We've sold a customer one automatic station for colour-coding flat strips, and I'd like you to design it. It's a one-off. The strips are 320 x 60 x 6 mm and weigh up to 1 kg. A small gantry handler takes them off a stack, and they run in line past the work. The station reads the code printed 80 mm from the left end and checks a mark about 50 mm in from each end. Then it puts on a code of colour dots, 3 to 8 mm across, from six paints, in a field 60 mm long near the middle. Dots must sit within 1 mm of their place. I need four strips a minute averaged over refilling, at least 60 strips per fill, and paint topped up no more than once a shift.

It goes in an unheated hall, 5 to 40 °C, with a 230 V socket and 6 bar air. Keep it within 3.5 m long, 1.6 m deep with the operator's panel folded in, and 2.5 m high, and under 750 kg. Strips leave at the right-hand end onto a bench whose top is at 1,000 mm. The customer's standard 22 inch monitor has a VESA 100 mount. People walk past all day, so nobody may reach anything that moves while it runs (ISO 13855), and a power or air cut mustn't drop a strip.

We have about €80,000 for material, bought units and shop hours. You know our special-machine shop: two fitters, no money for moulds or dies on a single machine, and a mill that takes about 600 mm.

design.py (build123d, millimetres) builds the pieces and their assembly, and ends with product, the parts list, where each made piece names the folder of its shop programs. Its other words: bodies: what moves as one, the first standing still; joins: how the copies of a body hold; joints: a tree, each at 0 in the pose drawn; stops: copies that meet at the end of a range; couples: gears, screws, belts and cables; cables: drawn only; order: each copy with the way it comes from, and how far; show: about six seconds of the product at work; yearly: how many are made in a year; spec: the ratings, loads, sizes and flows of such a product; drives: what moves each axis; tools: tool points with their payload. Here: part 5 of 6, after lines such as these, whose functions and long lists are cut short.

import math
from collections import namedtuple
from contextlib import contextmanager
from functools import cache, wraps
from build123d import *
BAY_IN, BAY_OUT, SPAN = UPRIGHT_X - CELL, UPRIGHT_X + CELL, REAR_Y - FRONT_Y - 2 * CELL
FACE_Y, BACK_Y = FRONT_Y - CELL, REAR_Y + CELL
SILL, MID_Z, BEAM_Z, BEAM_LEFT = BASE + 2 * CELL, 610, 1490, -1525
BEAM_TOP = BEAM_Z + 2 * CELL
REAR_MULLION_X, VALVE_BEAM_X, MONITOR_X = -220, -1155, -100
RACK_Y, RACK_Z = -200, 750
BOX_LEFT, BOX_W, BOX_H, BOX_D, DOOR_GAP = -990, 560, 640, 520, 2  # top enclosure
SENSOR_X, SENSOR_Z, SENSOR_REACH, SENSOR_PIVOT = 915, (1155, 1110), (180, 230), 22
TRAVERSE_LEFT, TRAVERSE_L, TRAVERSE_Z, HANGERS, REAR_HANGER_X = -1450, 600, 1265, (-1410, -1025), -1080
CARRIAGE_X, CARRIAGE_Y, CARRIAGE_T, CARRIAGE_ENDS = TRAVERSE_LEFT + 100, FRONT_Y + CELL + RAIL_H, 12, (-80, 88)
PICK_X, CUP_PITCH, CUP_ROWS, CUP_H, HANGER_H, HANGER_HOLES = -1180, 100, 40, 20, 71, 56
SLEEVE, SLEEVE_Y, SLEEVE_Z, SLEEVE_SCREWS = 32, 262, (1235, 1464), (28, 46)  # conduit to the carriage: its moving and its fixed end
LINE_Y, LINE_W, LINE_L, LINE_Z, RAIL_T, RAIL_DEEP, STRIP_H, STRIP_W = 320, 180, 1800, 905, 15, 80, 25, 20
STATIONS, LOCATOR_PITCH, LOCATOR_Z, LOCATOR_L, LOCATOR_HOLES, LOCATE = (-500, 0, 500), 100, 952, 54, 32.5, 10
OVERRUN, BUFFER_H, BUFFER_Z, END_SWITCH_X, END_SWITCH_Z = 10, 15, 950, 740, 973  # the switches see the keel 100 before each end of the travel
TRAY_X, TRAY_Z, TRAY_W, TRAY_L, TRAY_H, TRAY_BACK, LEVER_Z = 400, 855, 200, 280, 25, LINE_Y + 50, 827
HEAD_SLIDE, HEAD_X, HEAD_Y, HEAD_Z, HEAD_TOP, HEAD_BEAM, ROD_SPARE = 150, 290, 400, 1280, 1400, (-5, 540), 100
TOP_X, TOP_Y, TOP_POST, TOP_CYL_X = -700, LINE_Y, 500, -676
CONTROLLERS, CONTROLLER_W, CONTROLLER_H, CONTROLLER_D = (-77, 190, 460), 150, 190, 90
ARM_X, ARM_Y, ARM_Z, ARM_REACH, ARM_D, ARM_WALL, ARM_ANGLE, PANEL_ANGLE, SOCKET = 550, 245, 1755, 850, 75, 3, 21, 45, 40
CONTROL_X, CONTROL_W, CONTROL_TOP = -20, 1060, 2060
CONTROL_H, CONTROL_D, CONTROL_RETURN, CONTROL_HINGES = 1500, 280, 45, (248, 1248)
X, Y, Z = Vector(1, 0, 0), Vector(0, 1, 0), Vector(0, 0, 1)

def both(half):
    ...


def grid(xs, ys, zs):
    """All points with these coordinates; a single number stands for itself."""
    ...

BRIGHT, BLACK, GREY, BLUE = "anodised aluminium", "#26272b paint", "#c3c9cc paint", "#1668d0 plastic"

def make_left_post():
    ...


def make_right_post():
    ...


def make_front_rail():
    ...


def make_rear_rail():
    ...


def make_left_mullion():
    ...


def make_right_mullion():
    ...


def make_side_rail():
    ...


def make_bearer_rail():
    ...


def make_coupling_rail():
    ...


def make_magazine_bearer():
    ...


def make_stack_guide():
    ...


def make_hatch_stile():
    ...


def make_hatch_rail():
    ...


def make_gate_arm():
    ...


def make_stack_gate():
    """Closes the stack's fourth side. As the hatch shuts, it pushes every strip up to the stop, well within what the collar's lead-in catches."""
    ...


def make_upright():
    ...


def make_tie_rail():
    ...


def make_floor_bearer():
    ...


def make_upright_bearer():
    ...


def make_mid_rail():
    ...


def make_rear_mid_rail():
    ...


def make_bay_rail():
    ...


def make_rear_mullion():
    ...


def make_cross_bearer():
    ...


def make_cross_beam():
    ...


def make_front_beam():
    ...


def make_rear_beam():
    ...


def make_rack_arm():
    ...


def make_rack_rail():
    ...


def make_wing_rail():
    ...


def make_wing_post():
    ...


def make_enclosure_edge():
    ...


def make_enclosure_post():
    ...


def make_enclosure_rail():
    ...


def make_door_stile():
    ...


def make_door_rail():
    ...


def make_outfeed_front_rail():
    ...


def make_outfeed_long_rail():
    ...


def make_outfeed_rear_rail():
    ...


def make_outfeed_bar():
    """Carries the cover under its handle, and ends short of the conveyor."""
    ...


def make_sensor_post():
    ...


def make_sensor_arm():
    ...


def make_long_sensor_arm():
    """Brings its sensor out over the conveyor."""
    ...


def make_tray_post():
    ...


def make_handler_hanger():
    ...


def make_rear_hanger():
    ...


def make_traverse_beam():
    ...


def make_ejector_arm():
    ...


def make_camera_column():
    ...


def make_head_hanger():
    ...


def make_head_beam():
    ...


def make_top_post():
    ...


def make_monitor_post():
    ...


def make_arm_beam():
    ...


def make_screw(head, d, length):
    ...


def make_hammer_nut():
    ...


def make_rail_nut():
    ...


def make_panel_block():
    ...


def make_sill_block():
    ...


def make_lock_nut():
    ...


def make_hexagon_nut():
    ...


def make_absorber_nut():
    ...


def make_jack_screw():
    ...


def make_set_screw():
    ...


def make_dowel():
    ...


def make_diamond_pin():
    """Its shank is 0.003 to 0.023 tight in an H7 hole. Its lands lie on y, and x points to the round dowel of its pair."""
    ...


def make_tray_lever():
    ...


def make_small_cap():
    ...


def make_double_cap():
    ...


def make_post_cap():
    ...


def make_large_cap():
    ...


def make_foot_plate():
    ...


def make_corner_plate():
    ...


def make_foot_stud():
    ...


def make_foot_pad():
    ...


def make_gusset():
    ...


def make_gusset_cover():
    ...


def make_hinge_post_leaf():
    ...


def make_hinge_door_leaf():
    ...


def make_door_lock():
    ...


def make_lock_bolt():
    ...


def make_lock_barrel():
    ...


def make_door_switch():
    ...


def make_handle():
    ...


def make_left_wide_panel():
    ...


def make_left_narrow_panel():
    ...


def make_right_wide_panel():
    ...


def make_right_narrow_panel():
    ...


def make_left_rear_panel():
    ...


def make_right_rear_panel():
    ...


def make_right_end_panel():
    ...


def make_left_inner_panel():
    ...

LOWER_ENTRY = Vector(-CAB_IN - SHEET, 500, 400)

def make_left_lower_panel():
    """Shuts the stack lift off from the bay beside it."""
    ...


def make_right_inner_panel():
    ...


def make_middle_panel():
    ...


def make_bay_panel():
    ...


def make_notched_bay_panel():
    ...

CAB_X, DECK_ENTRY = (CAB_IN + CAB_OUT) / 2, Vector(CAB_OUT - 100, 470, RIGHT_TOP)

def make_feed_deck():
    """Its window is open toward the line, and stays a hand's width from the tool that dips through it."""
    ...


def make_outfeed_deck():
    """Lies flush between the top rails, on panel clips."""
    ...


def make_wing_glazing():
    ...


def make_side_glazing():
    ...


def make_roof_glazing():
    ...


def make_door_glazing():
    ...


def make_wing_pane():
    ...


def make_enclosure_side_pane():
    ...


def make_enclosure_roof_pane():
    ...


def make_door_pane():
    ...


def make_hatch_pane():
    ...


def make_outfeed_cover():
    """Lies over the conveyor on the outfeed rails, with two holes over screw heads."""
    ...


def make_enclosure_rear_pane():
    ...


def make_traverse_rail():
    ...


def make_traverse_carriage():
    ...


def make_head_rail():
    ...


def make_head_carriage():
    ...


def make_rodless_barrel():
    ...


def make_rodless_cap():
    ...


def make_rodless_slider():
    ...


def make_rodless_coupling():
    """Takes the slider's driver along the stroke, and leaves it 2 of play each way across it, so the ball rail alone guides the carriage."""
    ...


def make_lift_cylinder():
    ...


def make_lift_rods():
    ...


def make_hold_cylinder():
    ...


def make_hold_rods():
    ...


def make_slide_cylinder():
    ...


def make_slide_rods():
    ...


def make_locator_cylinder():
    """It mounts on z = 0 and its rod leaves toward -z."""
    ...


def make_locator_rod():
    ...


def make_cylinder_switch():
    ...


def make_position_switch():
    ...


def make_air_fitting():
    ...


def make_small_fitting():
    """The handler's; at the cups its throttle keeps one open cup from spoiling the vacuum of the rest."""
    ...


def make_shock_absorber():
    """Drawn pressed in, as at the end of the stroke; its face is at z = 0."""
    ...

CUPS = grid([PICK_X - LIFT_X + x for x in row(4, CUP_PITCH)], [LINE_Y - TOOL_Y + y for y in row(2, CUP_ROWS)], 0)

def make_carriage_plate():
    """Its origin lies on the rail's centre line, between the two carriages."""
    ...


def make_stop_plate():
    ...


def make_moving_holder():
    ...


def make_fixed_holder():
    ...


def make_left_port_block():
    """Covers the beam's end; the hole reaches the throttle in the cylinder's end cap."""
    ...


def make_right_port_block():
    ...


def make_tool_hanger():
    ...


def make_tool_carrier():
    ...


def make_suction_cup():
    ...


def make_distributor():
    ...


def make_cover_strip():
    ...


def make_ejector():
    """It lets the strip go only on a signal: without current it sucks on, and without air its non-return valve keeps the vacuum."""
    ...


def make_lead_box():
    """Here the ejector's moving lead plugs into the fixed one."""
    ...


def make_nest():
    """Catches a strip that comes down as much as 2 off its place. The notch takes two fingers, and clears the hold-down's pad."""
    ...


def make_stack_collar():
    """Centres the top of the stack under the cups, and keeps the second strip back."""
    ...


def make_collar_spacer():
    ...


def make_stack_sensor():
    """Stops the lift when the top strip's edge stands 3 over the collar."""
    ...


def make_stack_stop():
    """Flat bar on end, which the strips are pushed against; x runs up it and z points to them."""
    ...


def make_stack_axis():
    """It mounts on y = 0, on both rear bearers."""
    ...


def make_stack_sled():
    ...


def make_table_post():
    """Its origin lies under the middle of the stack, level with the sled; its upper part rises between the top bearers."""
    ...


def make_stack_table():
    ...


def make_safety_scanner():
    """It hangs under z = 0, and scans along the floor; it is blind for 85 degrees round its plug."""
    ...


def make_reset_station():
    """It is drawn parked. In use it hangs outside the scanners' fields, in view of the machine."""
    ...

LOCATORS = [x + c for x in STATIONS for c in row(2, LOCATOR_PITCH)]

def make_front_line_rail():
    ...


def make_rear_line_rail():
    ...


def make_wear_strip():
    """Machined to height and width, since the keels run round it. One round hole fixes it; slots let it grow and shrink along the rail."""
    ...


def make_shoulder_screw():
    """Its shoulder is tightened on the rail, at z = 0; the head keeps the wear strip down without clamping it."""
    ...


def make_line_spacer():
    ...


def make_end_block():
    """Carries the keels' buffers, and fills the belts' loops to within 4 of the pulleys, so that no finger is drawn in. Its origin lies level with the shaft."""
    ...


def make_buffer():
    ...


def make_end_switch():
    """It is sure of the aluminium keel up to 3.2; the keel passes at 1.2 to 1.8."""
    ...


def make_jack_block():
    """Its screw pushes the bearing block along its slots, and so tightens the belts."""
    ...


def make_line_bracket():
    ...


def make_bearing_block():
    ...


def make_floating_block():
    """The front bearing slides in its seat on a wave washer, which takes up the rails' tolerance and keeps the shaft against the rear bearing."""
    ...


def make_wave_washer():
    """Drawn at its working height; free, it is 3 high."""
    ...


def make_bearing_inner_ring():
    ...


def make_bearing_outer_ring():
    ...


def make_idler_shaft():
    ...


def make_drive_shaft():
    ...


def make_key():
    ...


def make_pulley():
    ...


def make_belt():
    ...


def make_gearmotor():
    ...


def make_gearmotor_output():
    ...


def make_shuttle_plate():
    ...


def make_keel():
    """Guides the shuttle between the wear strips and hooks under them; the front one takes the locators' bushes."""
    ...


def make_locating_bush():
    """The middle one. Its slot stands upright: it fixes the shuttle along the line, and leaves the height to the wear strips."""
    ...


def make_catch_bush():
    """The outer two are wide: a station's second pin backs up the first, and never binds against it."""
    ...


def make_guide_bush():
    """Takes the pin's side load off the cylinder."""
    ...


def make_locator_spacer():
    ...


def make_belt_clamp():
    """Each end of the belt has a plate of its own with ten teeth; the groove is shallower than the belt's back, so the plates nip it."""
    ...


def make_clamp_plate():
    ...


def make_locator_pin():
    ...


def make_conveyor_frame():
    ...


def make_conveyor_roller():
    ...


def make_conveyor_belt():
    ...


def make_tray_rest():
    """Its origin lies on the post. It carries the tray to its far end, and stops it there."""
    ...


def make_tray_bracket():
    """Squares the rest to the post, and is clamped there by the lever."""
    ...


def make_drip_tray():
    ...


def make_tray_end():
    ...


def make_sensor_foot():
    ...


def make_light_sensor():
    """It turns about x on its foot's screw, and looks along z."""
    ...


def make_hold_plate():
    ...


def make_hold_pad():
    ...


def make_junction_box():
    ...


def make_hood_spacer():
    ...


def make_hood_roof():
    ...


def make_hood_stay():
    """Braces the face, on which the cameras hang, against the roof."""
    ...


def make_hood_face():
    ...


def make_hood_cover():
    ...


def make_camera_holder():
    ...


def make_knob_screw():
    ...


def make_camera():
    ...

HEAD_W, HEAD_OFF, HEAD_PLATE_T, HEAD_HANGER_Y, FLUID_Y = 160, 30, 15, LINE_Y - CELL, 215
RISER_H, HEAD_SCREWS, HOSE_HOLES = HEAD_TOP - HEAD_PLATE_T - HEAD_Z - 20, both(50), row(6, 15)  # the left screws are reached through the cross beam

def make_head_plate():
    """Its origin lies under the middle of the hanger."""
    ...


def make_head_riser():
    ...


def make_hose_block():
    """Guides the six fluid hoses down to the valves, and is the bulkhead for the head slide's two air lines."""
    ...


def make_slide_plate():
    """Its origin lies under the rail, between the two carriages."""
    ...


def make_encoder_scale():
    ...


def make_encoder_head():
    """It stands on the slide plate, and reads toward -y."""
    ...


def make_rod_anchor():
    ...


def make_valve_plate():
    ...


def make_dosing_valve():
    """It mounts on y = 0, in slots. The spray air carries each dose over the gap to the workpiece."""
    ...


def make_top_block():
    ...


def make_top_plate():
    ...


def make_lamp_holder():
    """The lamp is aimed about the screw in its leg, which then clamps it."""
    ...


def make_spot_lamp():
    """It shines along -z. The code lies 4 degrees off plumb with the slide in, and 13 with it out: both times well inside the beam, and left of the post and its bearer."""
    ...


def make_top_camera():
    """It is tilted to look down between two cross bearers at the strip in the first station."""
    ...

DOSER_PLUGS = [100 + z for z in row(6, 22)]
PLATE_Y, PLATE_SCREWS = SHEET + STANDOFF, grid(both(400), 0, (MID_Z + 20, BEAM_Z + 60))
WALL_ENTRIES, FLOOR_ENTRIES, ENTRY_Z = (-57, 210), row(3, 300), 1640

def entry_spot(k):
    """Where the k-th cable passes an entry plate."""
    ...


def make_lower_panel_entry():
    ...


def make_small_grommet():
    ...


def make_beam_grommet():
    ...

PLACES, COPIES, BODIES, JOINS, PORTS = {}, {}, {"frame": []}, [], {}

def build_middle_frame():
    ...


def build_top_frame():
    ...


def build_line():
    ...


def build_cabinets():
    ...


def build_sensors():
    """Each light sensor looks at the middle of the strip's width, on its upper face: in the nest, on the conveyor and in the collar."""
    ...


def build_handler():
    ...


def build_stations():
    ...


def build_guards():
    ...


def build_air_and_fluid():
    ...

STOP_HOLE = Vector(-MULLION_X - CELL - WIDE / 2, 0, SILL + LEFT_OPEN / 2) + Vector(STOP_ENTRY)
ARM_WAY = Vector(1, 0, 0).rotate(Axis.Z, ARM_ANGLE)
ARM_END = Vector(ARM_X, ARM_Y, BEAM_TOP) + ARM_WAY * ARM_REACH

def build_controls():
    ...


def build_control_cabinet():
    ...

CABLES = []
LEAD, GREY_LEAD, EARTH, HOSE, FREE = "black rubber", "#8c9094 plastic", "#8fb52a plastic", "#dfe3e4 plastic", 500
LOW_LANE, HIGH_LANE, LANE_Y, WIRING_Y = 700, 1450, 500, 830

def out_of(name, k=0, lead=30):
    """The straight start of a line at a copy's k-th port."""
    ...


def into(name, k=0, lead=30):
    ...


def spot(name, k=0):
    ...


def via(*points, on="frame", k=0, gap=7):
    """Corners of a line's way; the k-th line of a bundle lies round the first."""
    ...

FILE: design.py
def cable(d, finish, way, radius=40):
    """Rounds each corner of the way, as widely as its neighbours let it."""
    legs = [b - a for (_, a), (_, b) in zip(way, way[1:])]
    bends = [0, *(math.tan(math.radians(a.get_angle(b)) / 2) for a, b in zip(legs, legs[1:])), 0]
    room = [min(radius, leg.length / (a + b + 1e-6)) for leg, a, b in zip(legs, bends, bends[1:])]
    through = []
    for i, leg in enumerate(legs):
        for end, sign in ((i, 1), (i + 1, -1)):
            point = way[end][1] + leg.normalized() * sign * bends[end] * min(room[max(end - 1, 0):end + 1])
            if not through or (point - Vector(through[-1][1])).length > 1:
                through.append([way[i][0], [round(v, 1) for v in point], [round(v, 3) for v in leg.normalized()]])
    through[-1][0] = way[-1][0]
    CABLES.append({"d": d, "finish": finish, "through": through})


def at_terminal(name, k, y=WIRING_Y):
    return into(name, k, y - spot(name, k).Y)

def up_floor(side, k, name, pole, low=480):
    """From this height under the control cabinet, up through its floor."""
    y = BACK_Y + 150
    x, through, _ = Vector(CONTROL_X + FLOOR_ENTRIES[1 + (side > 0)], y, 0) + entry_spot(k)
    return via((x, through, low), (x, through, 630), (x, WIRING_Y + through - y, 720)) + at_terminal(name, pole)


def through_floor(side, k, name, pole):
    """From the low lane, round the side of the control cabinet and up through its floor."""
    beside, y = side * BAY_IN - side * 21, BACK_Y + 150
    return via((side * 700, LANE_Y, LOW_LANE), (beside, LANE_Y, LOW_LANE), (beside, y, LOW_LANE), (beside, y, 480), k=k) + up_floor(side, k, name, pole)


def from_cabinet(side, k, name, pole):
    """Out of an end cabinet under its coupling rail, on the left through the lower panel, and on to the low lane."""
    y, z = LOWER_ENTRY.Y + entry_spot(k).X, LOWER_ENTRY.Z + entry_spot(k).Y
    return via((side * 1030, y, z), (side * 850, y, z)) + via((side * 850, LANE_Y, LOW_LANE), k=k) + through_floor(side, k, name, pole)


def through_wall(entry, k, name, pole):
    x, z = CONTROL_X + WALL_ENTRIES[entry] + entry_spot(k).X, ENTRY_Z - entry_spot(k).Y
    return via((x, LANE_Y, z), (x, WIRING_Y, z)) + at_terminal(name, pole)


def along_top(x, k, name, pole):
    """Along the high lane under the cross beams, and into the control cabinet."""
    return via((x, LANE_Y, HIGH_LANE), (CONTROL_X + WALL_ENTRIES[0], LANE_Y, HIGH_LANE), k=k) + through_wall(0, k, name, pole)


def to_rear_terminal(port, z=1330):
    """Outlets point down, inputs to the front."""
    end = spot("Valve terminal-2", port)
    return via((end.X, LANE_Y, z)) + into("Valve terminal-2", port, end.Z - z if port < 13 else end.Y - LANE_Y)


def wire_cabinet():
    """Terminal row-1 takes mains and earth, the other two rows 24 V and signals."""
    x, y = CONTROL_X + FLOOR_ENTRIES[0], BACK_Y + 150
    cable(10, GREY_LEAD, via((x, BACK_Y + CONTROL_D + 40, 5), (x, y, 5), (x, y, 640), (x, WIRING_Y, 720)) + at_terminal("Terminal row-1", 0), 60)
    for k, (name, pole) in enumerate((("Terminal row-1", 1), ("Breakers-1", 0))):
        cable(6, GREY_LEAD, out_of("Isolator-1", 3 * k, 50 + 20 * k) + at_terminal(name, pole))
    leads = {7: [("Power supply-1", 7, "Branch fuses-1", 1), ("Motor supply-1", 7, "Contactor-1", 1), ("Contactor-1", 0, "Contactor-2", 6), ("Contactor-2", 7, "Motor drive-1", 1)],
             6: [("Branch fuses-1", 9, "Vision computer-1", 0), ("Contactor-2", 3, "Branch fuses-2", 1), ("Branch fuses-2", 0, "Terminal row-3", 27)],
             4: [("Breakers-1", 1, "Power supply-1", 0), ("Breakers-1", 3, "Motor supply-1", 0), ("Branch fuses-2", 2, "Terminal row-3", 29),
                 ("Branch fuses-1", 0, "Terminal row-2", 1), ("Branch fuses-1", 5, "Safety relay-1", 4), ("Branch fuses-1", 7, "Plc-1", 0), ("Branch fuses-1", 11, "Io module-1", 2),
                 *[("Branch fuses-1", 14 + 2 * n, "Terminal row-3", pole) for n, pole in enumerate((6, 14, 22, 21, 44))],  # the controllers, Valve terminal-1 and the operator terminal
                 ("Plc-1", 23, "Io module-1", 3), ("Io module-1", 15, "Io module-2", 3), ("Safety relay-1", 2, "Contactor-1", 6), ("Safety relay-1", 0, "Contactor-2", 0),
                 ("Plc-1", 20, "Motor drive-1", 3), ("Plc-1", 22, "Vision computer-1", 2), ("Plc-1", 18, "Terminal row-3", 19),
                 ("Safety relay-1", 1, "Io module-2", 0), ("Io module-1", 0, "Terminal row-2", 9), ("Terminal row-3", 41, "Safety relay-1", 10)]}
    for d, ends in leads.items():
        for a, i, b, j in ends:
            cable(d, GREY_LEAD, at_terminal(a, i)[::-1] + at_terminal(b, j))
    plate = Vector(CONTROL_X + PLATE_SCREWS[0][0], BACK_Y + PLATE_Y + 6, PLATE_SCREWS[0][2])
    doors = [via(spot(f"Earth terminal-{n}") - Y * 60 - Z * 280) + into(f"Earth terminal-{n}", 0, 60) for n in (2, 3)]  # with a loop for the swing
    ends = [via((plate.X, WIRING_Y, plate.Z), plate), into("Earth terminal-1", 0, 60), *doors, at_terminal("Power supply-1", 2), at_terminal("Motor supply-1", 2)]
    for k, end in enumerate(ends):
        cable(4, EARTH, at_terminal("Terminal row-1", 36 + 2 * k + (k > 1))[::-1] + end)
    cable(5, EARTH, out_of("Frame earth-1", 0, 44) + through_floor(-1, 4, "Terminal row-1", 34))


def wire_low_lane():
    cable(5, GREY_LEAD, out_of("Stop box-1", 0, 45) + via((STOP_HOLE.X - 20, -45, 915), STOP_HOLE - Y * 45, STOP_HOLE + Y * 130, (STOP_HOLE.X, 130, 400), (-1030, 130, 400))
          + from_cabinet(-1, 0, "Safety relay-1", 6))
    cable(7, "#e07818 plastic", out_of("Stack axis-1", 0, 80) + from_cabinet(-1, 5, "Terminal row-3", 26))
    cable(4, LEAD, out_of("Stack sensor-1", 0, 110) + via((PICK_X + 60, LANE_Y, 900), (PICK_X + 60, LANE_Y, 400)) + from_cabinet(-1, 6, "Terminal row-2", 20))
    outside = spot("Door switch-2").X
    cable(5, GREY_LEAD, out_of("Door switch-2", 0, 25) + via((outside, 703, 160), (outside, 600, 160), (outside, 600, 95), (-1400, 600, 95), (-1400, 560, 400)) + from_cabinet(-1, 7, "Safety relay-1", 12))
    cable(5, LEAD, out_of("Conveyor frame-1", 0, 34) + via(DECK_ENTRY + X * 60 + Z * 32, DECK_ENTRY + Z * 32, (DECK_ENTRY.X, DECK_ENTRY.Y, 400)) + from_cabinet(1, 4, "Terminal row-3", 28), 20)
    for n, side, k in ((1, -1, 8), (2, 1, 5)):
        cable(6, GREY_LEAD, out_of(f"Safety scanner-{n}", 0, 45) + via((side * 1400, LANE_Y, 95), (side * 1380, 540, 400)) + from_cabinet(side, k, "Safety relay-1", 12 + 2 * n))
        cable(4, LEAD, out_of(f"End switch-{n}", 0, LANE_Y - spot(f"End switch-{n}").Y) + via((side * END_SWITCH_X, LANE_Y, LOW_LANE)) + through_floor(side, k + 1, "Terminal row-2", 22 + 2 * n)[1:])
    cable(6, GREY_LEAD, out_of("Safety scanner-3", 0, 70) + up_floor(1, 7, "Safety relay-1", 18, spot("Safety scanner-3").Z))
    start = spot("Safety scanner-4")
    cable(6, GREY_LEAD, out_of("Safety scanner-4", 0, 45) + via((start.X + 170, start.Y - 45, start.Z)) + up_floor(1, 8, "Safety relay-1", 20, start.Z))
    start = spot("Reset station-1")
    spare = [(x, y, 3 + 5 * n) for n in (0, 1) for x, y in ((1450, 760), (1450, 930), (700, 930), (700, 760))]  # its length lies in two loops on the floor
    cable(5, LEAD, out_of("Reset station-1", 0, start.Z - 3) + via(*spare[:-1]) + up_floor(1, 9, "Safety relay-1", 22, 8), 80)
    start, end = spot("Service unit-1", 5), spot("Valve terminal-1", 22)
    cable(4, LEAD, out_of("Service unit-1", 5, 110) + via((-690, start.Y, 300), (-690, 220, 300), (-690, 220, 540), (end.X, 220, 540), (end.X, 220, end.Z)) + into("Valve terminal-1", 22)[1:])
    cable(5, GREY_LEAD, out_of("Dump coil-1", 0, 70) + via((-700, 200, 740)) + through_floor(-1, 1, "Safety relay-1", 8))
    cable(4, LEAD, out_of("Pressure valve-1", 0, 50) + via((-330, -170, 560), (-330, -60, LOW_LANE), (-430, 20, LOW_LANE), (-430, 220, LOW_LANE), (-700, 300, LOW_LANE)) + through_floor(-1, 2, "Terminal row-2", 4))
    for n, side in enumerate(both(1), 1):
        start = out_of(f"Light sensor-{n}", 0, 12)
        cable(4, LEAD, start + via(*grid(side * SENSOR_X, LANE_Y, (start[1][1].Z, LOW_LANE))) + through_floor(side, 3, "Terminal row-2", 8 * n))
    for k in (0, 1):
        cable(7 - 2 * k, "#e07818 plastic" if k == 0 else LEAD, out_of("Gearmotor-1", k, 35) + through_floor(1, k, "Motor drive-1", 4 * k))
    cable(6, GREY_LEAD, out_of("Valve terminal-1", 12, 80) + via((870, 200, 850), (870, 260, LOW_LANE), (700, 300, LOW_LANE)) + through_floor(1, 2, "Terminal row-3", 20))
    for n in range(len(LOCATORS)):
        name, x = f"Locator cylinder-{n + 1}", LOCATORS[n]
        for k in (0, 1):
            port, y = 2 * n + k, spot(name, k).Y
            lane, top = 665 + 7 * n, spot("Valve terminal-1", port)
            rise = [(x + 80, y, lane), *grid((x + 80, x + 55), y, spot(name, k).Z - 18)] if abs(x - TRAY_X) < TRAY_W / 2 else [(x, y, lane)]  # round the drip tray, and level over its rim
            cable(6, BLUE, out_of("Valve terminal-1", port, 110) + via((top.X - 30, y, 866), (690, y, 790), (660, y, lane), *rise) + into(name, k, 18), 60)
        port, beside = 14 + n, STATIONS[n // 2] + 15
        cable(3, LEAD, out_of(name, 2, 18) + via((beside, 205, 996), (beside, 205, 715), (spot("Valve terminal-1", port).X, 205, 715)) + into("Valve terminal-1", port))


RISER = [(-810, 60, 750), (-880, 170, 860), (-655, 180, 960), (-655, 180, HIGH_LANE), (-915, 180, HIGH_LANE - 25)]  # the air's way from the service unit up to the handler


def supply_air():
    inlet = spot("Service unit-1")
    cable(10, BLUE, out_of("Service unit-1", 0, 90) + via((inlet.X, 300, inlet.Z + 90), (-850, 300, 500), (-850, 300, 5), (-850, BACK_Y + CONTROL_D + 40, 5)), 60)
    cable(8, BLUE, out_of("Service unit-1", 1, 36) + via((-610, -150, 600), (-530, RACK_Y + 23, 610), (-470, RACK_Y + 23, 540), (-405, RACK_Y + 23, 540)) + into("Pressure valve-1", 1), FREE)
    cable(6, GREY_LEAD, out_of("Pressure valve-1", 2, 60) + via((-480, RACK_Y + 34, 548), (-500, RACK_Y - 20, 700)) + into("Regulator-4")[1:], FREE)
    cable(6, BLUE, out_of("Service unit-1", 2, 100) + via((-546, FACE_Y - 20, 700)) + into("Regulator-1"))
    for first, second in ((1, 2), (2, 3), (4, 5), (5, 6)):
        a, b = spot(f"Regulator-{first}", 2), spot(f"Regulator-{second}")
        lead = 24 if first < 3 else 70
        cable(6, BLUE, out_of(f"Regulator-{first}", 2, lead) + via((b.X - 32, a.Y + lead, a.Z), (b.X - 32, b.Y, b.Z)) + into(f"Regulator-{second}")[1:])
    last = spot("Regulator-3", 2)
    cable(6, BLUE, out_of("Regulator-3", 2, 24) + via((480, last.Y + 24, last.Z), (540, 240, 690), (852, 240, 680)) + into("Valve terminal-1", 13))
    cable(8, BLUE, out_of("Service unit-1", 3, 50) + via(*RISER, (-915, LANE_Y - 30, HIGH_LANE - 25), (-1070, LANE_Y - 30, HIGH_LANE), (-1070, 420, 1640), (VALVE_BEAM_X, 420, 1685))
          + into("Handler valves-1", 6), 120)
    cable(6, BLUE, out_of("Handler valves-1", 2, 35) + via((-1085, LINE_Y, 1757), (-1085, 385, 1640), (-1085, LANE_Y + 20, HIGH_LANE + 20), (spot("Valve terminal-2", 13).X, LANE_Y + 20, HIGH_LANE + 20)) + into("Valve terminal-2", 13)[1:])


# Ways of the three pairs of fluid hoses, from the tanks to over the head
HOSE_WAYS = ([(-250, -100, 970), (-140, -120, 1010), (-50, -130, 970), (110, -130, 1030), (95, -100, 1300), (140, -40, 1450)],
             [(60, -120, 950), (110, -140, 880), (235, -165, 960), (215, -170, 1100), (100, -120, 1300), (170, -20, 1450)],
             [(450, -100, 970), (560, -100, 900), (630, -150, 950), (600, -150, 1120), (540, -130, 1240), (460, -20, 1450)])
HEAD_SLEEVE = [(290, 235, 1285), (130, 235, 1285), (130, 235, 1095), (300, 235, 1095)]


def lay_fluid():
    def from_duct(amplifier, k, y):
        x = spot(amplifier, k).X
        return via((x, y, 657), (x, FACE_Y - 20, 657)) + into(amplifier, k)[1:]

    # tank (0: the short one), its regulator, and for its sensor the duct's slot, the amplifier and its socket
    tanks = [(1, 1, -390, 1, 0), (0, 4, -350, 1, 1), (2, 2, 10, 2, 0), (4, 5, -150, 1, 2), (5, 6, 70, 2, 1), (3, 3, 390, 2, 2)]
    for n, (number, regulator, slot, amplifier, socket) in enumerate(tanks):
        vessel, holder = (f"Tank-{number}", f"Tank holder-{number}") if number else ("Short tank-1", "Short tank holder-1")
        top, outlet, valve = spot(vessel, 1), spot(f"Regulator-{regulator}", 1), f"Dosing valve-{n + 1}"
        x = outlet.X + 16
        cable(4, HOSE, out_of(f"Regulator-{regulator}", 1, 16) + via((x, outlet.Y, 790), (x - 25, top.Y + 20, 945), (top.X, top.Y + 12, 945)) + into(vessel, 1)[1:], FREE)
        hole, inlet = Vector(HEAD_X + HEAD_OFF + HOSE_HOLES[n], FLUID_Y, HEAD_TOP + 72), spot(valve)
        last = [(inlet.X, 235, 1095)] if n < 3 else [(480, 235, 1095), (480, 400, inlet.Z), (inlet.X, 400, inlet.Z)]
        cable(6, HOSE, out_of(vessel, 0, 60) + via(*HOSE_WAYS[n // 2], k=n % 2, gap=6) + via(hole - Y * 70, hole, *grid(hole.X, FLUID_Y, (HEAD_TOP + 2, 1313, 1285)))
              + via(HEAD_SLEEVE[1], k=n, gap=6) + via(HEAD_SLEEVE[2], *last, on="head", k=n, gap=6) + into(valve)[1:], FREE)
        y = FACE_Y + 12 + 3 * n
        cable(3, LEAD, out_of(holder, 0, 25) + via((slot, FACE_Y - 25, 657), (slot, FACE_Y - 3, 657), (slot, y, 657)) + from_duct(f"Level amplifier-{amplifier}", socket, y), 15)
    for n in (1, 2):
        port, y = spot("Valve terminal-1", 19 + n), FACE_Y + 26 + 4 * n
        cable(4, LEAD, from_duct(f"Level amplifier-{n}", 3, y)[::-1] + via((BAY_IN - 8, y, 657), (BAY_IN - 8, y, port.Z), (BAY_IN - 8, 185, port.Z), (port.X, 185, port.Z)) + into("Valve terminal-1", 19 + n)[1:], 15)
    cable(24, "#3c3c3e plastic", via(*HEAD_SLEEVE[:2]) + via(*HEAD_SLEEVE[2:], on="head"), FREE)


def wire_stations():
    for n, x in enumerate(CONTROLLERS):
        name = f"Controller-{n + 1}"
        for k, z in enumerate(DOSER_PLUGS):
            lead = 22 + 7 * k
            gather = out_of(name, k, lead) + via((x + CONTROLLER_W / 2 + 28 + lead, 60, 1600 + 5 * k), (x + CONTROLLER_W / 2 + 28 + lead, 135, 1600 + 5 * k))
            if k == 0:
                cable(5, LEAD, gather + via((190, 175, 1610), (190, 300, 1620), k=n + 1) + through_wall(1, n + 1, "Terminal row-3", 7 + 8 * n))
            elif k == 1:
                cable(6, GREY_LEAD, gather + via((150, 175, 1620), (150, LANE_Y, 1620), (150, LANE_Y, 1330), k=n) + to_rear_terminal(9 + n))
            else:
                number, port = 2 * n + k % 2 + 1, k // 2
                inlet, aside = spot(f"Dosing valve-{number}", port), 12 * (port - 1)
                front = [(260, 270, 1250 - aside), (inlet.X + aside, 255, 1215 - aside), (inlet.X + aside, 255, inlet.Z)]
                last = front if number <= 3 else [(110, 345, 1150 - aside), (260, 390, inlet.Z - 21), (inlet.X - 25, 390, inlet.Z - 15)]
                cable(4, LEAD, gather + via((130, 200, 1620), (105, 300, 1600), (105, 300, 1210), k=number + 6 * (port - 1), gap=5) + via(*last, on="head") + into(f"Dosing valve-{number}", port, 20)[number <= 3 and port == 1:], 60)
    cable(30, "#2c2428 plastic", via(*grid(105, 300, (BEAM_Z + 30, 1300))))  # the sleeve round the controllers' lines
    for k in range(4):
        d, finish, port = (6, BLUE, k) if k < 2 else (3, LEAD, 12 + k)
        start = spot("Hold cylinder-1", k)
        cable(d, finish, out_of("Hold cylinder-1", k, 40) + via((start.X + 40, LANE_Y - 40, start.Z)) + to_rear_terminal(port))
        start = spot("Slide cylinder-1", k)
        drop = out_of("Slide cylinder-1", k, start.Z - 1135) + via((start.X, 470, 1135), on="head")
        if k < 2:
            cable(d, finish, drop + via((570, 480, 1090), (570, 250, 1250), (470, 160, 1320), k=k) + into("Hose block-1", k), FREE)
            cable(d, finish, out_of("Hose block-1", 2 + k) + via((450, 290, 1340), (450, LANE_Y, 1330), k=k) + to_rear_terminal(port + 2))
        else:
            cable(d, finish, drop + via((120, LANE_Y, 1140), (60, LANE_Y, 1330), k=k) + to_rear_terminal(port + 2), 90)
        start = spot("Slide cylinder-2", k)
        cable(d, finish, out_of("Slide cylinder-2", k, 2172 - start.Z) + via((start.X, 420, 2172)) + via((TOP_X, 420, 2150), (TOP_X, 420, 1680), (-640, 440, 1600), (-640, 460, 1330), k=k, gap=5) + to_rear_terminal(port + 4))
    cable(6, BLUE, out_of("Spot lamp-1", 0, 32) + via((-895, TOP_Y + 45, 1950), on="top yoke") + via((-870, TOP_Y + 45, 1330), (-700, 470, 1330)) + to_rear_terminal(6), 90)
    cable(4, LEAD, out_of("Spot lamp-1", 1, 67) + via((-780, TOP_Y + 80, 1880), (-640, TOP_Y + 60, 1960)) + into("Top camera-1", 1), 90)
    for k in (0, 1):
        camera, socket = spot(f"Camera-{k + 1}"), spot("Junction box-1", k)
        cable(6, GREY_LEAD, out_of(f"Camera-{k + 1}", 0, 200) + via((socket.X + 130 * k - 90, 260, 1760), (socket.X + 100 * k - 60, 230, 1850), (socket.X, socket.Y, 1850)) + into("Junction box-1", k)[1:], FREE)
    cable(7, LEAD, out_of("Junction box-1", 2, 50) + via((-170, 240, 1840), (-150, 300, ENTRY_Z)) + through_wall(0, 0, "Vision computer-1", 1), 60)
    cable(7, LEAD, out_of("Monitor-1", 0, 50) + via((MONITOR_X + 52, 150, 1820), (MONITOR_X + 52, 170, ENTRY_Z)) + through_wall(0, 1, "Vision computer-1", 3))
    cable(5, LEAD, out_of("Monitor-1", 1, 50) + via((MONITOR_X + 45, 150, 1830), (MONITOR_X + 45, 170, ENTRY_Z + 12)) + through_wall(0, 8, "Branch fuses-1", 13))
    cable(5, LEAD, out_of("Top camera-1") + via((-650, 385, 2005), (-880, 385, 2005), (-885, 385, HIGH_LANE)) + along_top(-800, 2, "Vision computer-1", 5), 120)
    cable(5, GREY_LEAD, out_of("Door switch-1", 0, 22) + via((BOX_LEFT - 18, 170, 1800), (BOX_LEFT - 18, 300, HIGH_LANE)) + along_top(-950, 3, "Safety relay-1", 3))
    cable(6, GREY_LEAD, out_of("Sensor box-1", 8, 45) + via((-1090, 220, 1600), (-1050, 400, HIGH_LANE)) + along_top(-1000, 4, "Io module-1", 1))
    cable(5, GREY_LEAD, out_of("Handler valves-1", 5, 40) + via((-1215, 400, 1640), (-1215, 440, HIGH_LANE)) + along_top(-1100, 5, "Io module-2", 1))
    cable(6, GREY_LEAD, out_of("Valve terminal-2", 12, 40) + via((-330, 560, 1330), (-280, LANE_Y, 1400)) + along_top(-200, 6, "Plc-1", 1))
    reader, to_row = spot("Encoder head-1"), through_wall(1, 4, "Terminal row-3", 11)
    cable(4, LEAD, out_of("Encoder head-1", 0, 470 - reader.Y) + via((reader.X, 470, 1180), on="head") + via((to_row[0][1].X, 470, 1180)) + to_row, 90)
    foot, over = Vector(ARM_X, ARM_Y, 0), Vector(ARM_END.X, ARM_END.Y, 0)
    bend = [foot + Z * (ARM_Z - SOCKET), foot + Z * ARM_Z + ARM_WAY * SOCKET, over + Z * ARM_Z - ARM_WAY * SOCKET, over + Z * (ARM_Z - SOCKET)]
    cable(10, LEAD, (through_wall(1, 0, "Terminal row-3", 45)[::-1] + via((430, 400, ENTRY_Z), (430, 330, 1430), foot + Z * 1430) + via(*bend, on="arm")
                     + via(over + Z * spot("Operator box-1").Z, on="panel") + into("Operator box-1")[1:]), 60)


# The conduit rolls like a U: its loop follows the carriage by half the stroke, and just reaches the fixed holder.
HANDLER_SLEEVE = [(x, SLEEVE_Y, z) for x, z in ((CARRIAGE_X + 12, SLEEVE_Z[0]), (-1465, SLEEVE_Z[0]), (-1465, 1412), (-1250, SLEEVE_Z[1]), (VALVE_BEAM_X + 15, SLEEVE_Z[1]))]


def coil(centre, sag, turns):
    """Corners of a coiled hose that hangs in an arc under centre."""
    return [Vector(centre) + (Vector(0, 0, 17).rotate(Axis.X, 90 * i) - Z * sag).rotate(Axis.Y, 150 * (i / (4 * turns) - 0.5)) for i in range(4 * turns + 1)]


def wire_handler():
    def sleeve(name, port, k):
        """From a port on the carriage, as the k-th line through the conduit."""
        return (out_of(name, port, 300 - spot(name, port).Y) + via((-1275, 300, SLEEVE_Z[0]), (-1305, SLEEVE_Y, SLEEVE_Z[0]), HANDLER_SLEEVE[1], on="carriage", k=k)
                + via(*HANDLER_SLEEVE[2:4], (-1060, SLEEVE_Y, SLEEVE_Z[1]), k=k))

    def to_sensor_box(port):
        x = spot("Sensor box-1", port).X
        return via((x, 185, 1480), (x, 185, BEAM_TOP - 20), (x, 185, BEAM_TOP + 10)) + into("Sensor box-1", port)[1:]

    cable(SLEEVE, LEAD, via(*HANDLER_SLEEVE[:2], on="carriage") + via(*HANDLER_SLEEVE[2:]), 130)
    for k in (0, 1):
        top = spot("Handler valves-1", k)
        cable(4, BLUE, sleeve("Lift cylinder-1", k, k) + via((-1055, 290, 1640), (top.X + 45, top.Y, top.Z + 35 + 22 * (2 - k))) + into("Handler valves-1", k, 35 + 22 * (2 - k)), 100)
        cable(3, LEAD, sleeve("Lift cylinder-1", k + 2, k + 3) + via((-1055, 185, HIGH_LANE), k=k + 3) + to_sensor_box(k), 100)
    cable(4, BLUE, sleeve("Ejector-1", 0, 2) + via((-925, SLEEVE_Y, HIGH_LANE - 15), *RISER[::-1], k=2) + into("Service unit-1", 4, 60), 120)
    plug = spot("Lead box-1", 1)
    cable(4, LEAD, sleeve("Ejector-1", 1, 5) + via((plug.X, SLEEVE_Y - 6, plug.Z)) + into("Lead box-1", 1)[1:], 100)
    cable(5, GREY_LEAD, out_of("Lead box-1", 0, 290) + along_top(-950, 7, "Io module-2", 5))
    for k in range(4):
        start, end = spot("Rodless barrel-1", k), TRAVERSE_LEFT + TRAVERSE_L + 60
        way = out_of("Rodless barrel-1", k, start.Y - 88 - 3 * (k % 2)) + via((end + 5 * k, 88 + 3 * (k % 2), start.Z), (end + 5 * k, 90, HIGH_LANE), (end + 5 * k, 215, HIGH_LANE))
        if k % 2:
            cable(3, LEAD, way + via((-1080, 200, HIGH_LANE)) + to_sensor_box(3 + k // 2))
        else:
            cable(4, BLUE, way + via((-1215, 215, HIGH_LANE - 20), (-1215, 250, 1685), k=k) + into("Handler valves-1", 3 + k // 2, 45))
    cable(4, LEAD, out_of("Light sensor-3", 0, 25) + via((REAR_HANGER_X, 450, 1420), (-1180, 185, 1420)) + to_sensor_box(5))
    for n in range(len(CUPS)):
        cable(4, BLUE, out_of("Tool carrier-1", n, 24) + into("Distributor-1", n, 15), FREE)
    cable(4, LEAD, out_of("Distributor-1", 8, 25) + via((PICK_X + 70, 285, 1200), *coil((PICK_X, 250, 1205), 58, 8), (PICK_X - 45, 330, 1240), on="tool") + via((PICK_X + 48, 330, 1400), on="carriage") + into("Ejector-1", 2, 60), FREE)


def lay_out():
    for build in (build_middle_frame, build_line, build_top_frame, build_handler, build_cabinets, build_sensors, build_stations, build_guards, build_air_and_fluid, build_controls, build_control_cabinet,
                  wire_cabinet, wire_low_lane, supply_air, lay_fluid, wire_stations, wire_handler):
        build()


if __name__ == "__main__":
    lay_out()
    assembly = Compound(children=[
        *[place * make_tie_rail() for place in PLACES["Tie rail"]],  # Tie rail
        *[place * make_floor_bearer() for place in PLACES["Floor bearer"]],  # Floor bearer
        *[place * make_screw("Button", 8, 20) for place in PLACES["Button screw M8x20"]],  # Button screw M8x20
        *[place * make_upright() for place in PLACES["Upright"]],  # Upright
        *[place * make_foot_plate() for place in PLACES["Foot plate"]],  # Foot plate
        *[place * make_screw("Cap", 8, 20) for place in PLACES["Cap screw M8x20"]],  # Cap screw M8x20
        *[place * make_foot_stud() for place in PLACES["Foot stud"]],  # Foot stud
        *[place * make_foot_pad() for place in PLACES["Foot pad"]],  # Foot pad
        *[place * make_lock_nut() for place in PLACES["Lock nut"]],  # Lock nut
        *[place * make_hammer_nut() for place in PLACES["Hammer nut"]],  # Hammer nut
        *[place * make_upright_bearer() for place in PLACES["Upright bearer"]],  # Upright bearer
        *[place * make_screw("Flanged", 6, 50) for place in PLACES["Flanged screw M6x50"]],  # Flanged screw M6x50
        *[place * make_mid_rail() for place in PLACES["Mid rail"]],  # Mid rail
        *[place * make_tray_post() for place in PLACES["Tray post"]],  # Tray post
        *[place * make_rear_mid_rail() for place in PLACES["Rear mid rail"]],  # Rear mid rail
        *[place * make_rear_mullion() for place in PLACES["Rear mullion"]],  # Rear mullion
        *[place * make_bay_rail() for place in PLACES["Bay rail"]],  # Bay rail
        *[place * make_sensor_post() for place in PLACES["Sensor post"]],  # Sensor post
        *[place * make_sensor_arm() for place in PLACES["Sensor arm"]],  # Sensor arm
        *[place * make_long_sensor_arm() for place in PLACES["Long sensor arm"]],  # Long sensor arm
        *[place * make_sensor_foot() for place in PLACES["Sensor foot"]],  # Sensor foot
        *[place * make_small_cap() for place in PLACES["Small cap"]],  # Small cap
        *[place * make_light_sensor() for place in PLACES["Light sensor"]],  # Light sensor
        *[place * make_screw("Cap", 6, 16) for place in PLACES["Cap screw M6x16"]],  # Cap screw M6x16
        *[place * make_cross_bearer() for place in PLACES["Cross bearer"]],  # Cross bearer
        *[place * make_rack_rail() for place in PLACES["Rack rail"]],  # Rack rail
        *[place * make_rack_arm() for place in PLACES["Rack arm"]],  # Rack arm
        *[place * make_double_cap() for place in PLACES["Double cap"]],  # Double cap
        *[place * make_wing_post() for place in PLACES["Wing post"]],  # Wing post
        *[place * make_wing_rail() for place in PLACES["Wing rail"]],  # Wing rail
        *[place * make_wing_pane() for place in PLACES["Wing pane"]],  # Wing pane
        *[place * make_wing_glazing() for place in PLACES["Wing glazing"]],  # Wing glazing
        *[place * make_front_line_rail() for place in PLACES["Front line rail"]],  # Front line rail
        *[place * make_guide_bush() for place in PLACES["Guide bush"]],  # Guide bush
        *[place * make_line_spacer() for place in PLACES["Line spacer"]],  # Line spacer
        *[place * make_end_block() for place in PLACES["End block"]],  # End block
        *[place * make_buffer() for place in PLACES["Buffer"]],  # Buffer
        *[place * make_rear_line_rail() for place in PLACES["Rear line rail"]],  # Rear line rail
        *[place * make_screw("Button", 6, 25) for place in PLACES["Button screw M6x25"]],  # Button screw M6x25
        *[place * make_end_switch() for place in PLACES["End switch"]],  # End switch
        *[place * make_line_bracket() for place in PLACES["Line bracket"]],  # Line bracket
        *[place * make_idler_shaft() for place in PLACES["Idler shaft"]],  # Idler shaft
        *[place * make_key() for place in PLACES["Key"]],  # Key
        *[place * make_pulley() for place in PLACES["Pulley"]],  # Pulley
        *[place * make_set_screw() for place in PLACES["Set screw"]],  # Set screw
        *[place * make_floating_block() for place in PLACES["Floating block"]],  # Floating block
        *[place * make_wave_washer() for place in PLACES["Wave washer"]],  # Wave washer
        *[place * make_bearing_outer_ring() for place in PLACES["Bearing outer ring"]],  # Bearing outer ring
        *[place * make_bearing_inner_ring() for place in PLACES["Bearing inner ring"]],  # Bearing inner ring
        *[place * make_screw("Cap", 6, 25) for place in PLACES["Cap screw M6x25"]],  # Cap screw M6x25
        *[place * make_jack_block() for place in PLACES["Jack block"]],  # Jack block
        *[place * make_screw("Cap", 5, 25) for place in PLACES["Cap screw M5x25"]],  # Cap screw M5x25
        *[place * make_hexagon_nut() for place in PLACES["Hexagon nut"]],  # Hexagon nut
        *[place * make_jack_screw() for place in PLACES["Jack screw"]],  # Jack screw
        *[place * make_bearing_block() for place in PLACES["Bearing block"]],  # Bearing block
        *[place * make_drive_shaft() for place in PLACES["Drive shaft"]],  # Drive shaft
        *[place * make_gearmotor() for place in PLACES["Gearmotor"]],  # Gearmotor
        *[place * make_gearmotor_output() for place in PLACES["Gearmotor output"]],  # Gearmotor output
        *[place * make_screw("Cap", 5, 50) for place in PLACES["Cap screw M5x50"]],  # Cap screw M5x50
        *[place * make_belt() for place in PLACES["Belt"]],  # Belt
        *[place * make_locator_cylinder() for place in PLACES["Locator cylinder"]],  # Locator cylinder
        *[place * make_locator_rod() for place in PLACES["Locator rod"]],  # Locator rod
        *[place * make_locator_pin() for place in PLACES["Locator pin"]],  # Locator pin
        *[place * make_locator_spacer() for place in PLACES["Locator spacer"]],  # Locator spacer
        *[place * make_screw("Cap", 5, 60) for place in PLACES["Cap screw M5x60"]],  # Cap screw M5x60
        *[place * make_air_fitting() for place in PLACES["Air fitting"]],  # Air fitting
        *[place * make_position_switch() for place in PLACES["Position switch"]],  # Position switch
        *[place * make_wear_strip() for place in PLACES["Wear strip"]],  # Wear strip
        *[place * make_shoulder_screw() for place in PLACES["Shoulder screw"]],  # Shoulder screw
        *[place * make_keel() for place in PLACES["Keel"]],  # Keel
        *[place * make_catch_bush() for place in PLACES["Catch bush"]],  # Catch bush
        *[place * make_locating_bush() for place in PLACES["Locating bush"]],  # Locating bush
        *[place * make_belt_clamp() for place in PLACES["Belt clamp"]],  # Belt clamp
        *[place * make_clamp_plate() for place in PLACES["Clamp plate"]],  # Clamp plate
        *[place * make_screw("Cap", 4, 16) for place in PLACES["Cap screw M4x16"]],  # Cap screw M4x16
        *[place * make_shuttle_plate() for place in PLACES["Shuttle plate"]],  # Shuttle plate
        *[place * make_screw("Cap", 5, 16) for place in PLACES["Cap screw M5x16"]],  # Cap screw M5x16
        *[place * make_nest() for place in PLACES["Nest"]],  # Nest
        *[place * make_tray_bracket() for place in PLACES["Tray bracket"]],  # Tray bracket
        *[place * make_tray_rest() for place in PLACES["Tray rest"]],  # Tray rest
        *[place * make_tray_lever() for place in PLACES["Tray lever"]],  # Tray lever
        *[place * make_drip_tray() for place in PLACES["Drip tray"]],  # Drip tray
        *[place * make_tray_end() for place in PLACES["Tray end"]],  # Tray end
        *[place * make_front_beam() for place in PLACES["Front beam"]],  # Front beam
        *[place * make_rear_beam() for place in PLACES["Rear beam"]],  # Rear beam
        *[place * make_cross_beam() for place in PLACES["Cross beam"]],  # Cross beam
        *[place * make_head_hanger() for place in PLACES["Head hanger"]],  # Head hanger
        *[place * make_arm_beam() for place in PLACES["Arm beam"]],  # Arm beam
        *[place * make_beam_grommet() for place in PLACES["Beam grommet"]],  # Beam grommet
        *[place * make_top_post() for place in PLACES["Top post"]],  # Top post
        *[place * make_monitor_post() for place in PLACES["Monitor post"]],  # Monitor post
        *[place * make_post_cap() for place in PLACES["Post cap"]],  # Post cap
        *[place * make_handler_hanger() for place in PLACES["Handler hanger"]],  # Handler hanger
        *[place * make_rear_hanger() for place in PLACES["Rear hanger"]],  # Rear hanger
        *[place * make_traverse_beam() for place in PLACES["Traverse beam"]],  # Traverse beam
        *[place * make_large_cap() for place in PLACES["Large cap"]],  # Large cap
        *[place * make_rail_nut() for place in PLACES["Rail nut"]],  # Rail nut
        *[place * make_traverse_rail() for place in PLACES["Traverse rail"]],  # Traverse rail
        *[place * make_screw("Cap", 4, 20) for place in PLACES["Cap screw M4x20"]],  # Cap screw M4x20
        *[place * make_rodless_barrel() for place in PLACES["Rodless barrel"]],  # Rodless barrel
        *[place * make_rodless_cap() for place in PLACES["Rodless cap"]],  # Rodless cap
        *[place * make_rodless_slider() for place in PLACES["Rodless slider"]],  # Rodless slider
        *[place * make_rodless_coupling() for place in PLACES["Rodless coupling"]],  # Rodless coupling
        *[place * make_screw("Cap", 6, 40) for place in PLACES["Cap screw M6x40"]],  # Cap screw M6x40
        *[place * make_small_fitting() for place in PLACES["Small fitting"]],  # Small fitting
        *[place * make_cylinder_switch() for place in PLACES["Cylinder switch"]],  # Cylinder switch
        *[place * make_traverse_carriage() for place in PLACES["Traverse carriage"]],  # Traverse carriage
        *[place * make_ejector_arm() for place in PLACES["Ejector arm"]],  # Ejector arm
        *[place * make_carriage_plate() for place in PLACES["Carriage plate"]],  # Carriage plate
        *[place * make_cover_strip() for place in PLACES["Cover strip"]],  # Cover strip
        *[place * make_ejector() for place in PLACES["Ejector"]],  # Ejector
        *[place * make_lead_box() for place in PLACES["Lead box"]],  # Lead box
        *[place * make_screw("Button", 5, 20) for place in PLACES["Button screw M5x20"]],  # Button screw M5x20
        *[place * make_screw("Cap", 4, 10) for place in PLACES["Cap screw M4x10"]],  # Cap screw M4x10
        *[place * make_moving_holder() for place in PLACES["Moving holder"]],  # Moving holder
        *[place * make_lift_cylinder() for place in PLACES["Lift cylinder"]],  # Lift cylinder
        *[place * make_lift_rods() for place in PLACES["Lift rods"]],  # Lift rods
        *[place * make_screw("Cap", 5, 35) for place in PLACES["Cap screw M5x35"]],  # Cap screw M5x35
        *[place * make_tool_hanger() for place in PLACES["Tool hanger"]],  # Tool hanger
        *[place * make_dowel() for place in PLACES["Dowel"]],  # Dowel
        *[place * make_diamond_pin() for place in PLACES["Diamond pin"]],  # Diamond pin
        *[place * make_screw("Cap", 5, 40) for place in PLACES["Cap screw M5x40"]],  # Cap screw M5x40
        *[place * make_tool_carrier() for place in PLACES["Tool carrier"]],  # Tool carrier
        *[place * make_suction_cup() for place in PLACES["Suction cup"]],  # Suction cup
        *[place * make_distributor() for place in PLACES["Distributor"]],  # Distributor
        *[place * make_screw("Cap", 6, 20) for place in PLACES["Cap screw M6x20"]],  # Cap screw M6x20
        *[place * make_stop_plate() for place in PLACES["Stop plate"]],  # Stop plate

        *[place * make_screw("Button", 8, 30) for place in PLACES["Button screw M8x30"]],  # Button screw M8x30
        *[place * make_shock_absorber() for place in PLACES["Shock absorber"]],  # Shock absorber
        *[place * make_absorber_nut() for place in PLACES["Absorber nut"]],  # Absorber nut
        *[place * make_fixed_holder() for place in PLACES["Fixed holder"]],  # Fixed holder
        *[place * make_left_port_block() for place in PLACES["Left port block"]],  # Left port block
        *[place * make_right_port_block() for place in PLACES["Right port block"]],  # Right port block
        *[place * make_left_post() for place in PLACES["Left post"]],  # Left post
        *[place * make_corner_plate() for place in PLACES["Corner plate"]],  # Corner plate
        *[place * make_front_rail() for place in PLACES["Front rail"]],  # Front rail
        *[place * make_left_mullion() for place in PLACES["Left mullion"]],  # Left mullion
        *[place * make_rear_rail() for place in PLACES["Rear rail"]],  # Rear rail
        *[place * make_bearer_rail() for place in PLACES["Bearer rail"]],  # Bearer rail
        *[place * make_magazine_bearer() for place in PLACES["Magazine bearer"]],  # Magazine bearer
        *[place * make_stack_guide() for place in PLACES["Stack guide"]],  # Stack guide
        *[place * make_screw("Cap", 8, 60) for place in PLACES["Cap screw M8x60"]],  # Cap screw M8x60
        *[place * make_coupling_rail() for place in PLACES["Coupling rail"]],  # Coupling rail
        *[place * make_stack_stop() for place in PLACES["Stack stop"]],  # Stack stop
        *[place * make_screw("Countersunk", 6, 30) for place in PLACES["Countersunk screw M6x30"]],  # Countersunk screw M6x30
        *[place * make_stack_axis() for place in PLACES["Stack axis"]],  # Stack axis
        *[place * make_stack_sled() for place in PLACES["Stack sled"]],  # Stack sled
        *[place * make_table_post() for place in PLACES["Table post"]],  # Table post
        *[place * make_screw("Cap", 6, 50) for place in PLACES["Cap screw M6x50"]],  # Cap screw M6x50
        *[place * make_stack_table() for place in PLACES["Stack table"]],  # Stack table
        *[place * make_collar_spacer() for place in PLACES["Collar spacer"]],  # Collar spacer
        *[place * make_stack_collar() for place in PLACES["Stack collar"]],  # Stack collar
        *[place * make_screw("Button", 6, 60) for place in PLACES["Button screw M6x60"]],  # Button screw M6x60
        *[place * make_stack_sensor() for place in PLACES["Stack sensor"]],  # Stack sensor
        *[place * make_side_rail() for place in PLACES["Side rail"]],  # Side rail
        *[place * make_safety_scanner() for place in PLACES["Safety scanner"]],  # Safety scanner
        *[place * make_reset_station() for place in PLACES["Reset station"]],  # Reset station
        *[place * make_panel_block() for place in PLACES["Panel block"]],  # Panel block
        *[place * make_left_inner_panel() for place in PLACES["Left inner panel"]],  # Left inner panel
        *[place * make_left_lower_panel() for place in PLACES["Left lower panel"]],  # Left lower panel
        *[place * make_lower_panel_entry() for place in PLACES["Lower panel entry"]],  # Lower panel entry
        *[place * make_screw("Button", 6, 16) for place in PLACES["Button screw M6x16"]],  # Button screw M6x16
        *[place * make_screw("Cap", 8, 100) for place in PLACES["Cap screw M8x100"]],  # Cap screw M8x100
        *[place * make_left_wide_panel() for place in PLACES["Left wide panel"]],  # Left wide panel
        *[place * make_left_narrow_panel() for place in PLACES["Left narrow panel"]],  # Left narrow panel
        *[place * make_left_rear_panel() for place in PLACES["Left rear panel"]],  # Left rear panel
        *[place * make_feed_deck() for place in PLACES["Feed deck"]],  # Feed deck
        *[place * make_screw("Button", 6, 12) for place in PLACES["Button screw M6x12"]],  # Button screw M6x12
        *[place * make_right_post() for place in PLACES["Right post"]],  # Right post
        *[place * make_right_mullion() for place in PLACES["Right mullion"]],  # Right mullion
        *[place * make_right_inner_panel() for place in PLACES["Right inner panel"]],  # Right inner panel
        *[place * make_right_wide_panel() for place in PLACES["Right wide panel"]],  # Right wide panel
        *[place * make_right_narrow_panel() for place in PLACES["Right narrow panel"]],  # Right narrow panel
        *[place * make_right_rear_panel() for place in PLACES["Right rear panel"]],  # Right rear panel
        *[place * make_right_end_panel() for place in PLACES["Right end panel"]],  # Right end panel
        *[place * make_outfeed_deck() for place in PLACES["Outfeed deck"]],  # Outfeed deck
        *[place * make_small_grommet() for place in PLACES["Small grommet"]],  # Small grommet
        *[place * make_conveyor_frame() for place in PLACES["Conveyor frame"]],  # Conveyor frame
        *[place * make_conveyor_belt() for place in PLACES["Conveyor belt"]],  # Conveyor belt
        *[place * make_conveyor_roller() for place in PLACES["Conveyor roller"]],  # Conveyor roller
        *[place * make_sill_block() for place in PLACES["Sill block"]],  # Sill block
        *[place * make_middle_panel() for place in PLACES["Middle panel"]],  # Middle panel
        *[place * make_notched_bay_panel() for place in PLACES["Notched bay panel"]],  # Notched bay panel
        *[place * make_bay_panel() for place in PLACES["Bay panel"]],  # Bay panel
        *[place * make_outfeed_front_rail() for place in PLACES["Outfeed front rail"]],  # Outfeed front rail
        *[place * make_outfeed_long_rail() for place in PLACES["Outfeed long rail"]],  # Outfeed long rail
        *[place * make_outfeed_rear_rail() for place in PLACES["Outfeed rear rail"]],  # Outfeed rear rail
        *[place * make_outfeed_bar() for place in PLACES["Outfeed bar"]],  # Outfeed bar
        *[place * make_screw("Cap", 6, 10) for place in PLACES["Cap screw M6x10"]],  # Cap screw M6x10
        *[place * make_outfeed_cover() for place in PLACES["Outfeed cover"]],  # Outfeed cover
        *[place * make_handle() for place in PLACES["Handle"]],  # Handle
        *[place * make_hold_plate() for place in PLACES["Hold plate"]],  # Hold plate
        *[place * make_hold_cylinder() for place in PLACES["Hold cylinder"]],  # Hold cylinder
        *[place * make_hold_rods() for place in PLACES["Hold rods"]],  # Hold rods
        *[place * make_hold_pad() for place in PLACES["Hold pad"]],  # Hold pad
        *[place * make_camera_column() for place in PLACES["Camera column"]],  # Camera column
        *[place * make_junction_box() for place in PLACES["Junction box"]],  # Junction box
        *[place * make_hood_spacer() for place in PLACES["Hood spacer"]],  # Hood spacer
        *[place * make_screw("Cap", 8, 50) for place in PLACES["Cap screw M8x50"]],  # Cap screw M8x50
        *[place * make_hood_roof() for place in PLACES["Hood roof"]],  # Hood roof
        *[place * make_hood_stay() for place in PLACES["Hood stay"]],  # Hood stay
        *[place * make_screw("Cap", 5, 20) for place in PLACES["Cap screw M5x20"]],  # Cap screw M5x20
        *[place * make_hood_face() for place in PLACES["Hood face"]],  # Hood face
        *[place * make_screw("Button", 5, 16) for place in PLACES["Button screw M5x16"]],  # Button screw M5x16
        *[place * make_screw("Countersunk", 5, 16) for place in PLACES["Countersunk screw M5x16"]],  # Countersunk screw M5x16
        *[place * make_hood_cover() for place in PLACES["Hood cover"]],  # Hood cover
        *[place * make_screw("Button", 5, 12) for place in PLACES["Button screw M5x12"]],  # Button screw M5x12
        *[place * make_camera_holder() for place in PLACES["Camera holder"]],  # Camera holder
        *[place * make_camera() for place in PLACES["Camera"]],  # Camera
        *[place * make_knob_screw() for place in PLACES["Knob screw"]],  # Knob screw
        *[place * make_head_plate() for place in PLACES["Head plate"]],  # Head plate
        *[place * make_head_beam() for place in PLACES["Head beam"]],  # Head beam
        *[place * make_head_riser() for place in PLACES["Head riser"]],  # Head riser
        *[place * make_head_rail() for place in PLACES["Head rail"]],  # Head rail
        *[place * make_head_carriage() for place in PLACES["Head carriage"]],  # Head carriage
        *[place * make_valve_plate() for place in PLACES["Valve plate"]],  # Valve plate
        *[place * make_slide_plate() for place in PLACES["Slide plate"]],  # Slide plate
        *[place * make_encoder_scale() for place in PLACES["Encoder scale"]],  # Encoder scale
        *[place * make_encoder_head() for place in PLACES["Encoder head"]],  # Encoder head
        *[place * make_slide_cylinder() for place in PLACES["Slide cylinder"]],  # Slide cylinder
        *[place * make_slide_rods() for place in PLACES["Slide rods"]],  # Slide rods
        *[place * make_dosing_valve() for place in PLACES["Dosing valve"]],  # Dosing valve
        *[place * make_screw("Cap", 4, 25) for place in PLACES["Cap screw M4x25"]],  # Cap screw M4x25
        *[place * make_rod_anchor() for place in PLACES["Rod anchor"]],  # Rod anchor
        *[place * make_hose_block() for place in PLACES["Hose block"]],  # Hose block
        *[place * make_top_block() for place in PLACES["Top block"]],  # Top block
        *[place * make_screw("Cap", 8, 25) for place in PLACES["Cap screw M8x25"]],  # Cap screw M8x25
        *[place * make_top_camera() for place in PLACES["Top camera"]],  # Top camera
        *[place * make_top_plate() for place in PLACES["Top plate"]],  # Top plate
        *[place * make_lamp_holder() for place in PLACES["Lamp holder"]],  # Lamp holder
        *[place * make_spot_lamp() for place in PLACES["Spot lamp"]],  # Spot lamp
        *[place * make_enclosure_edge() for place in PLACES["Enclosure edge"]],  # Enclosure edge
        *[place * make_enclosure_post() for place in PLACES["Enclosure post"]],  # Enclosure post
        *[place * make_enclosure_rail() for place in PLACES["Enclosure rail"]],  # Enclosure rail
        *[place * make_enclosure_side_pane() for place in PLACES["Enclosure side pane"]],  # Enclosure side pane
        *[place * make_side_glazing() for place in PLACES["Side glazing"]],  # Side glazing
        *[place * make_enclosure_roof_pane() for place in PLACES["Enclosure roof pane"]],  # Enclosure roof pane
        *[place * make_roof_glazing() for place in PLACES["Roof glazing"]],  # Roof glazing
        *[place * make_enclosure_rear_pane() for place in PLACES["Enclosure rear pane"]],  # Enclosure rear pane
        *[place * make_screw("Flanged", 6, 16) for place in PLACES["Flanged screw M6x16"]],  # Flanged screw M6x16
        *[place * make_gusset() for place in PLACES["Gusset"]],  # Gusset
        *[place * make_gusset_cover() for place in PLACES["Gusset cover"]],  # Gusset cover
        *[place * make_door_stile() for place in PLACES["Door stile"]],  # Door stile
        *[place * make_door_rail() for place in PLACES["Door rail"]],  # Door rail
        *[place * make_door_pane() for place in PLACES["Door pane"]],  # Door pane
        *[place * make_door_glazing() for place in PLACES["Door glazing"]],  # Door glazing
        *[place * make_door_lock() for place in PLACES["Door lock"]],  # Door lock
        *[place * make_lock_barrel() for place in PLACES["Lock barrel"]],  # Lock barrel
        *[place * make_lock_bolt() for place in PLACES["Lock bolt"]],  # Lock bolt
        *[place * make_hinge_post_leaf() for place in PLACES["Hinge post leaf"]],  # Hinge post leaf
        *[place * make_hinge_door_leaf() for place in PLACES["Hinge door leaf"]],  # Hinge door leaf
        *[place * make_door_switch() for place in PLACES["Door switch"]],  # Door switch
        *[place * make_hatch_stile() for place in PLACES["Hatch stile"]],  # Hatch stile
        *[place * make_hatch_rail() for place in PLACES["Hatch rail"]],  # Hatch rail
        *[place * make_gate_arm() for place in PLACES["Gate arm"]],  # Gate arm
        *[place * make_stack_gate() for place in PLACES["Stack gate"]],  # Stack gate
        *[place * make_hatch_pane() for place in PLACES["Hatch pane"]],  # Hatch pane
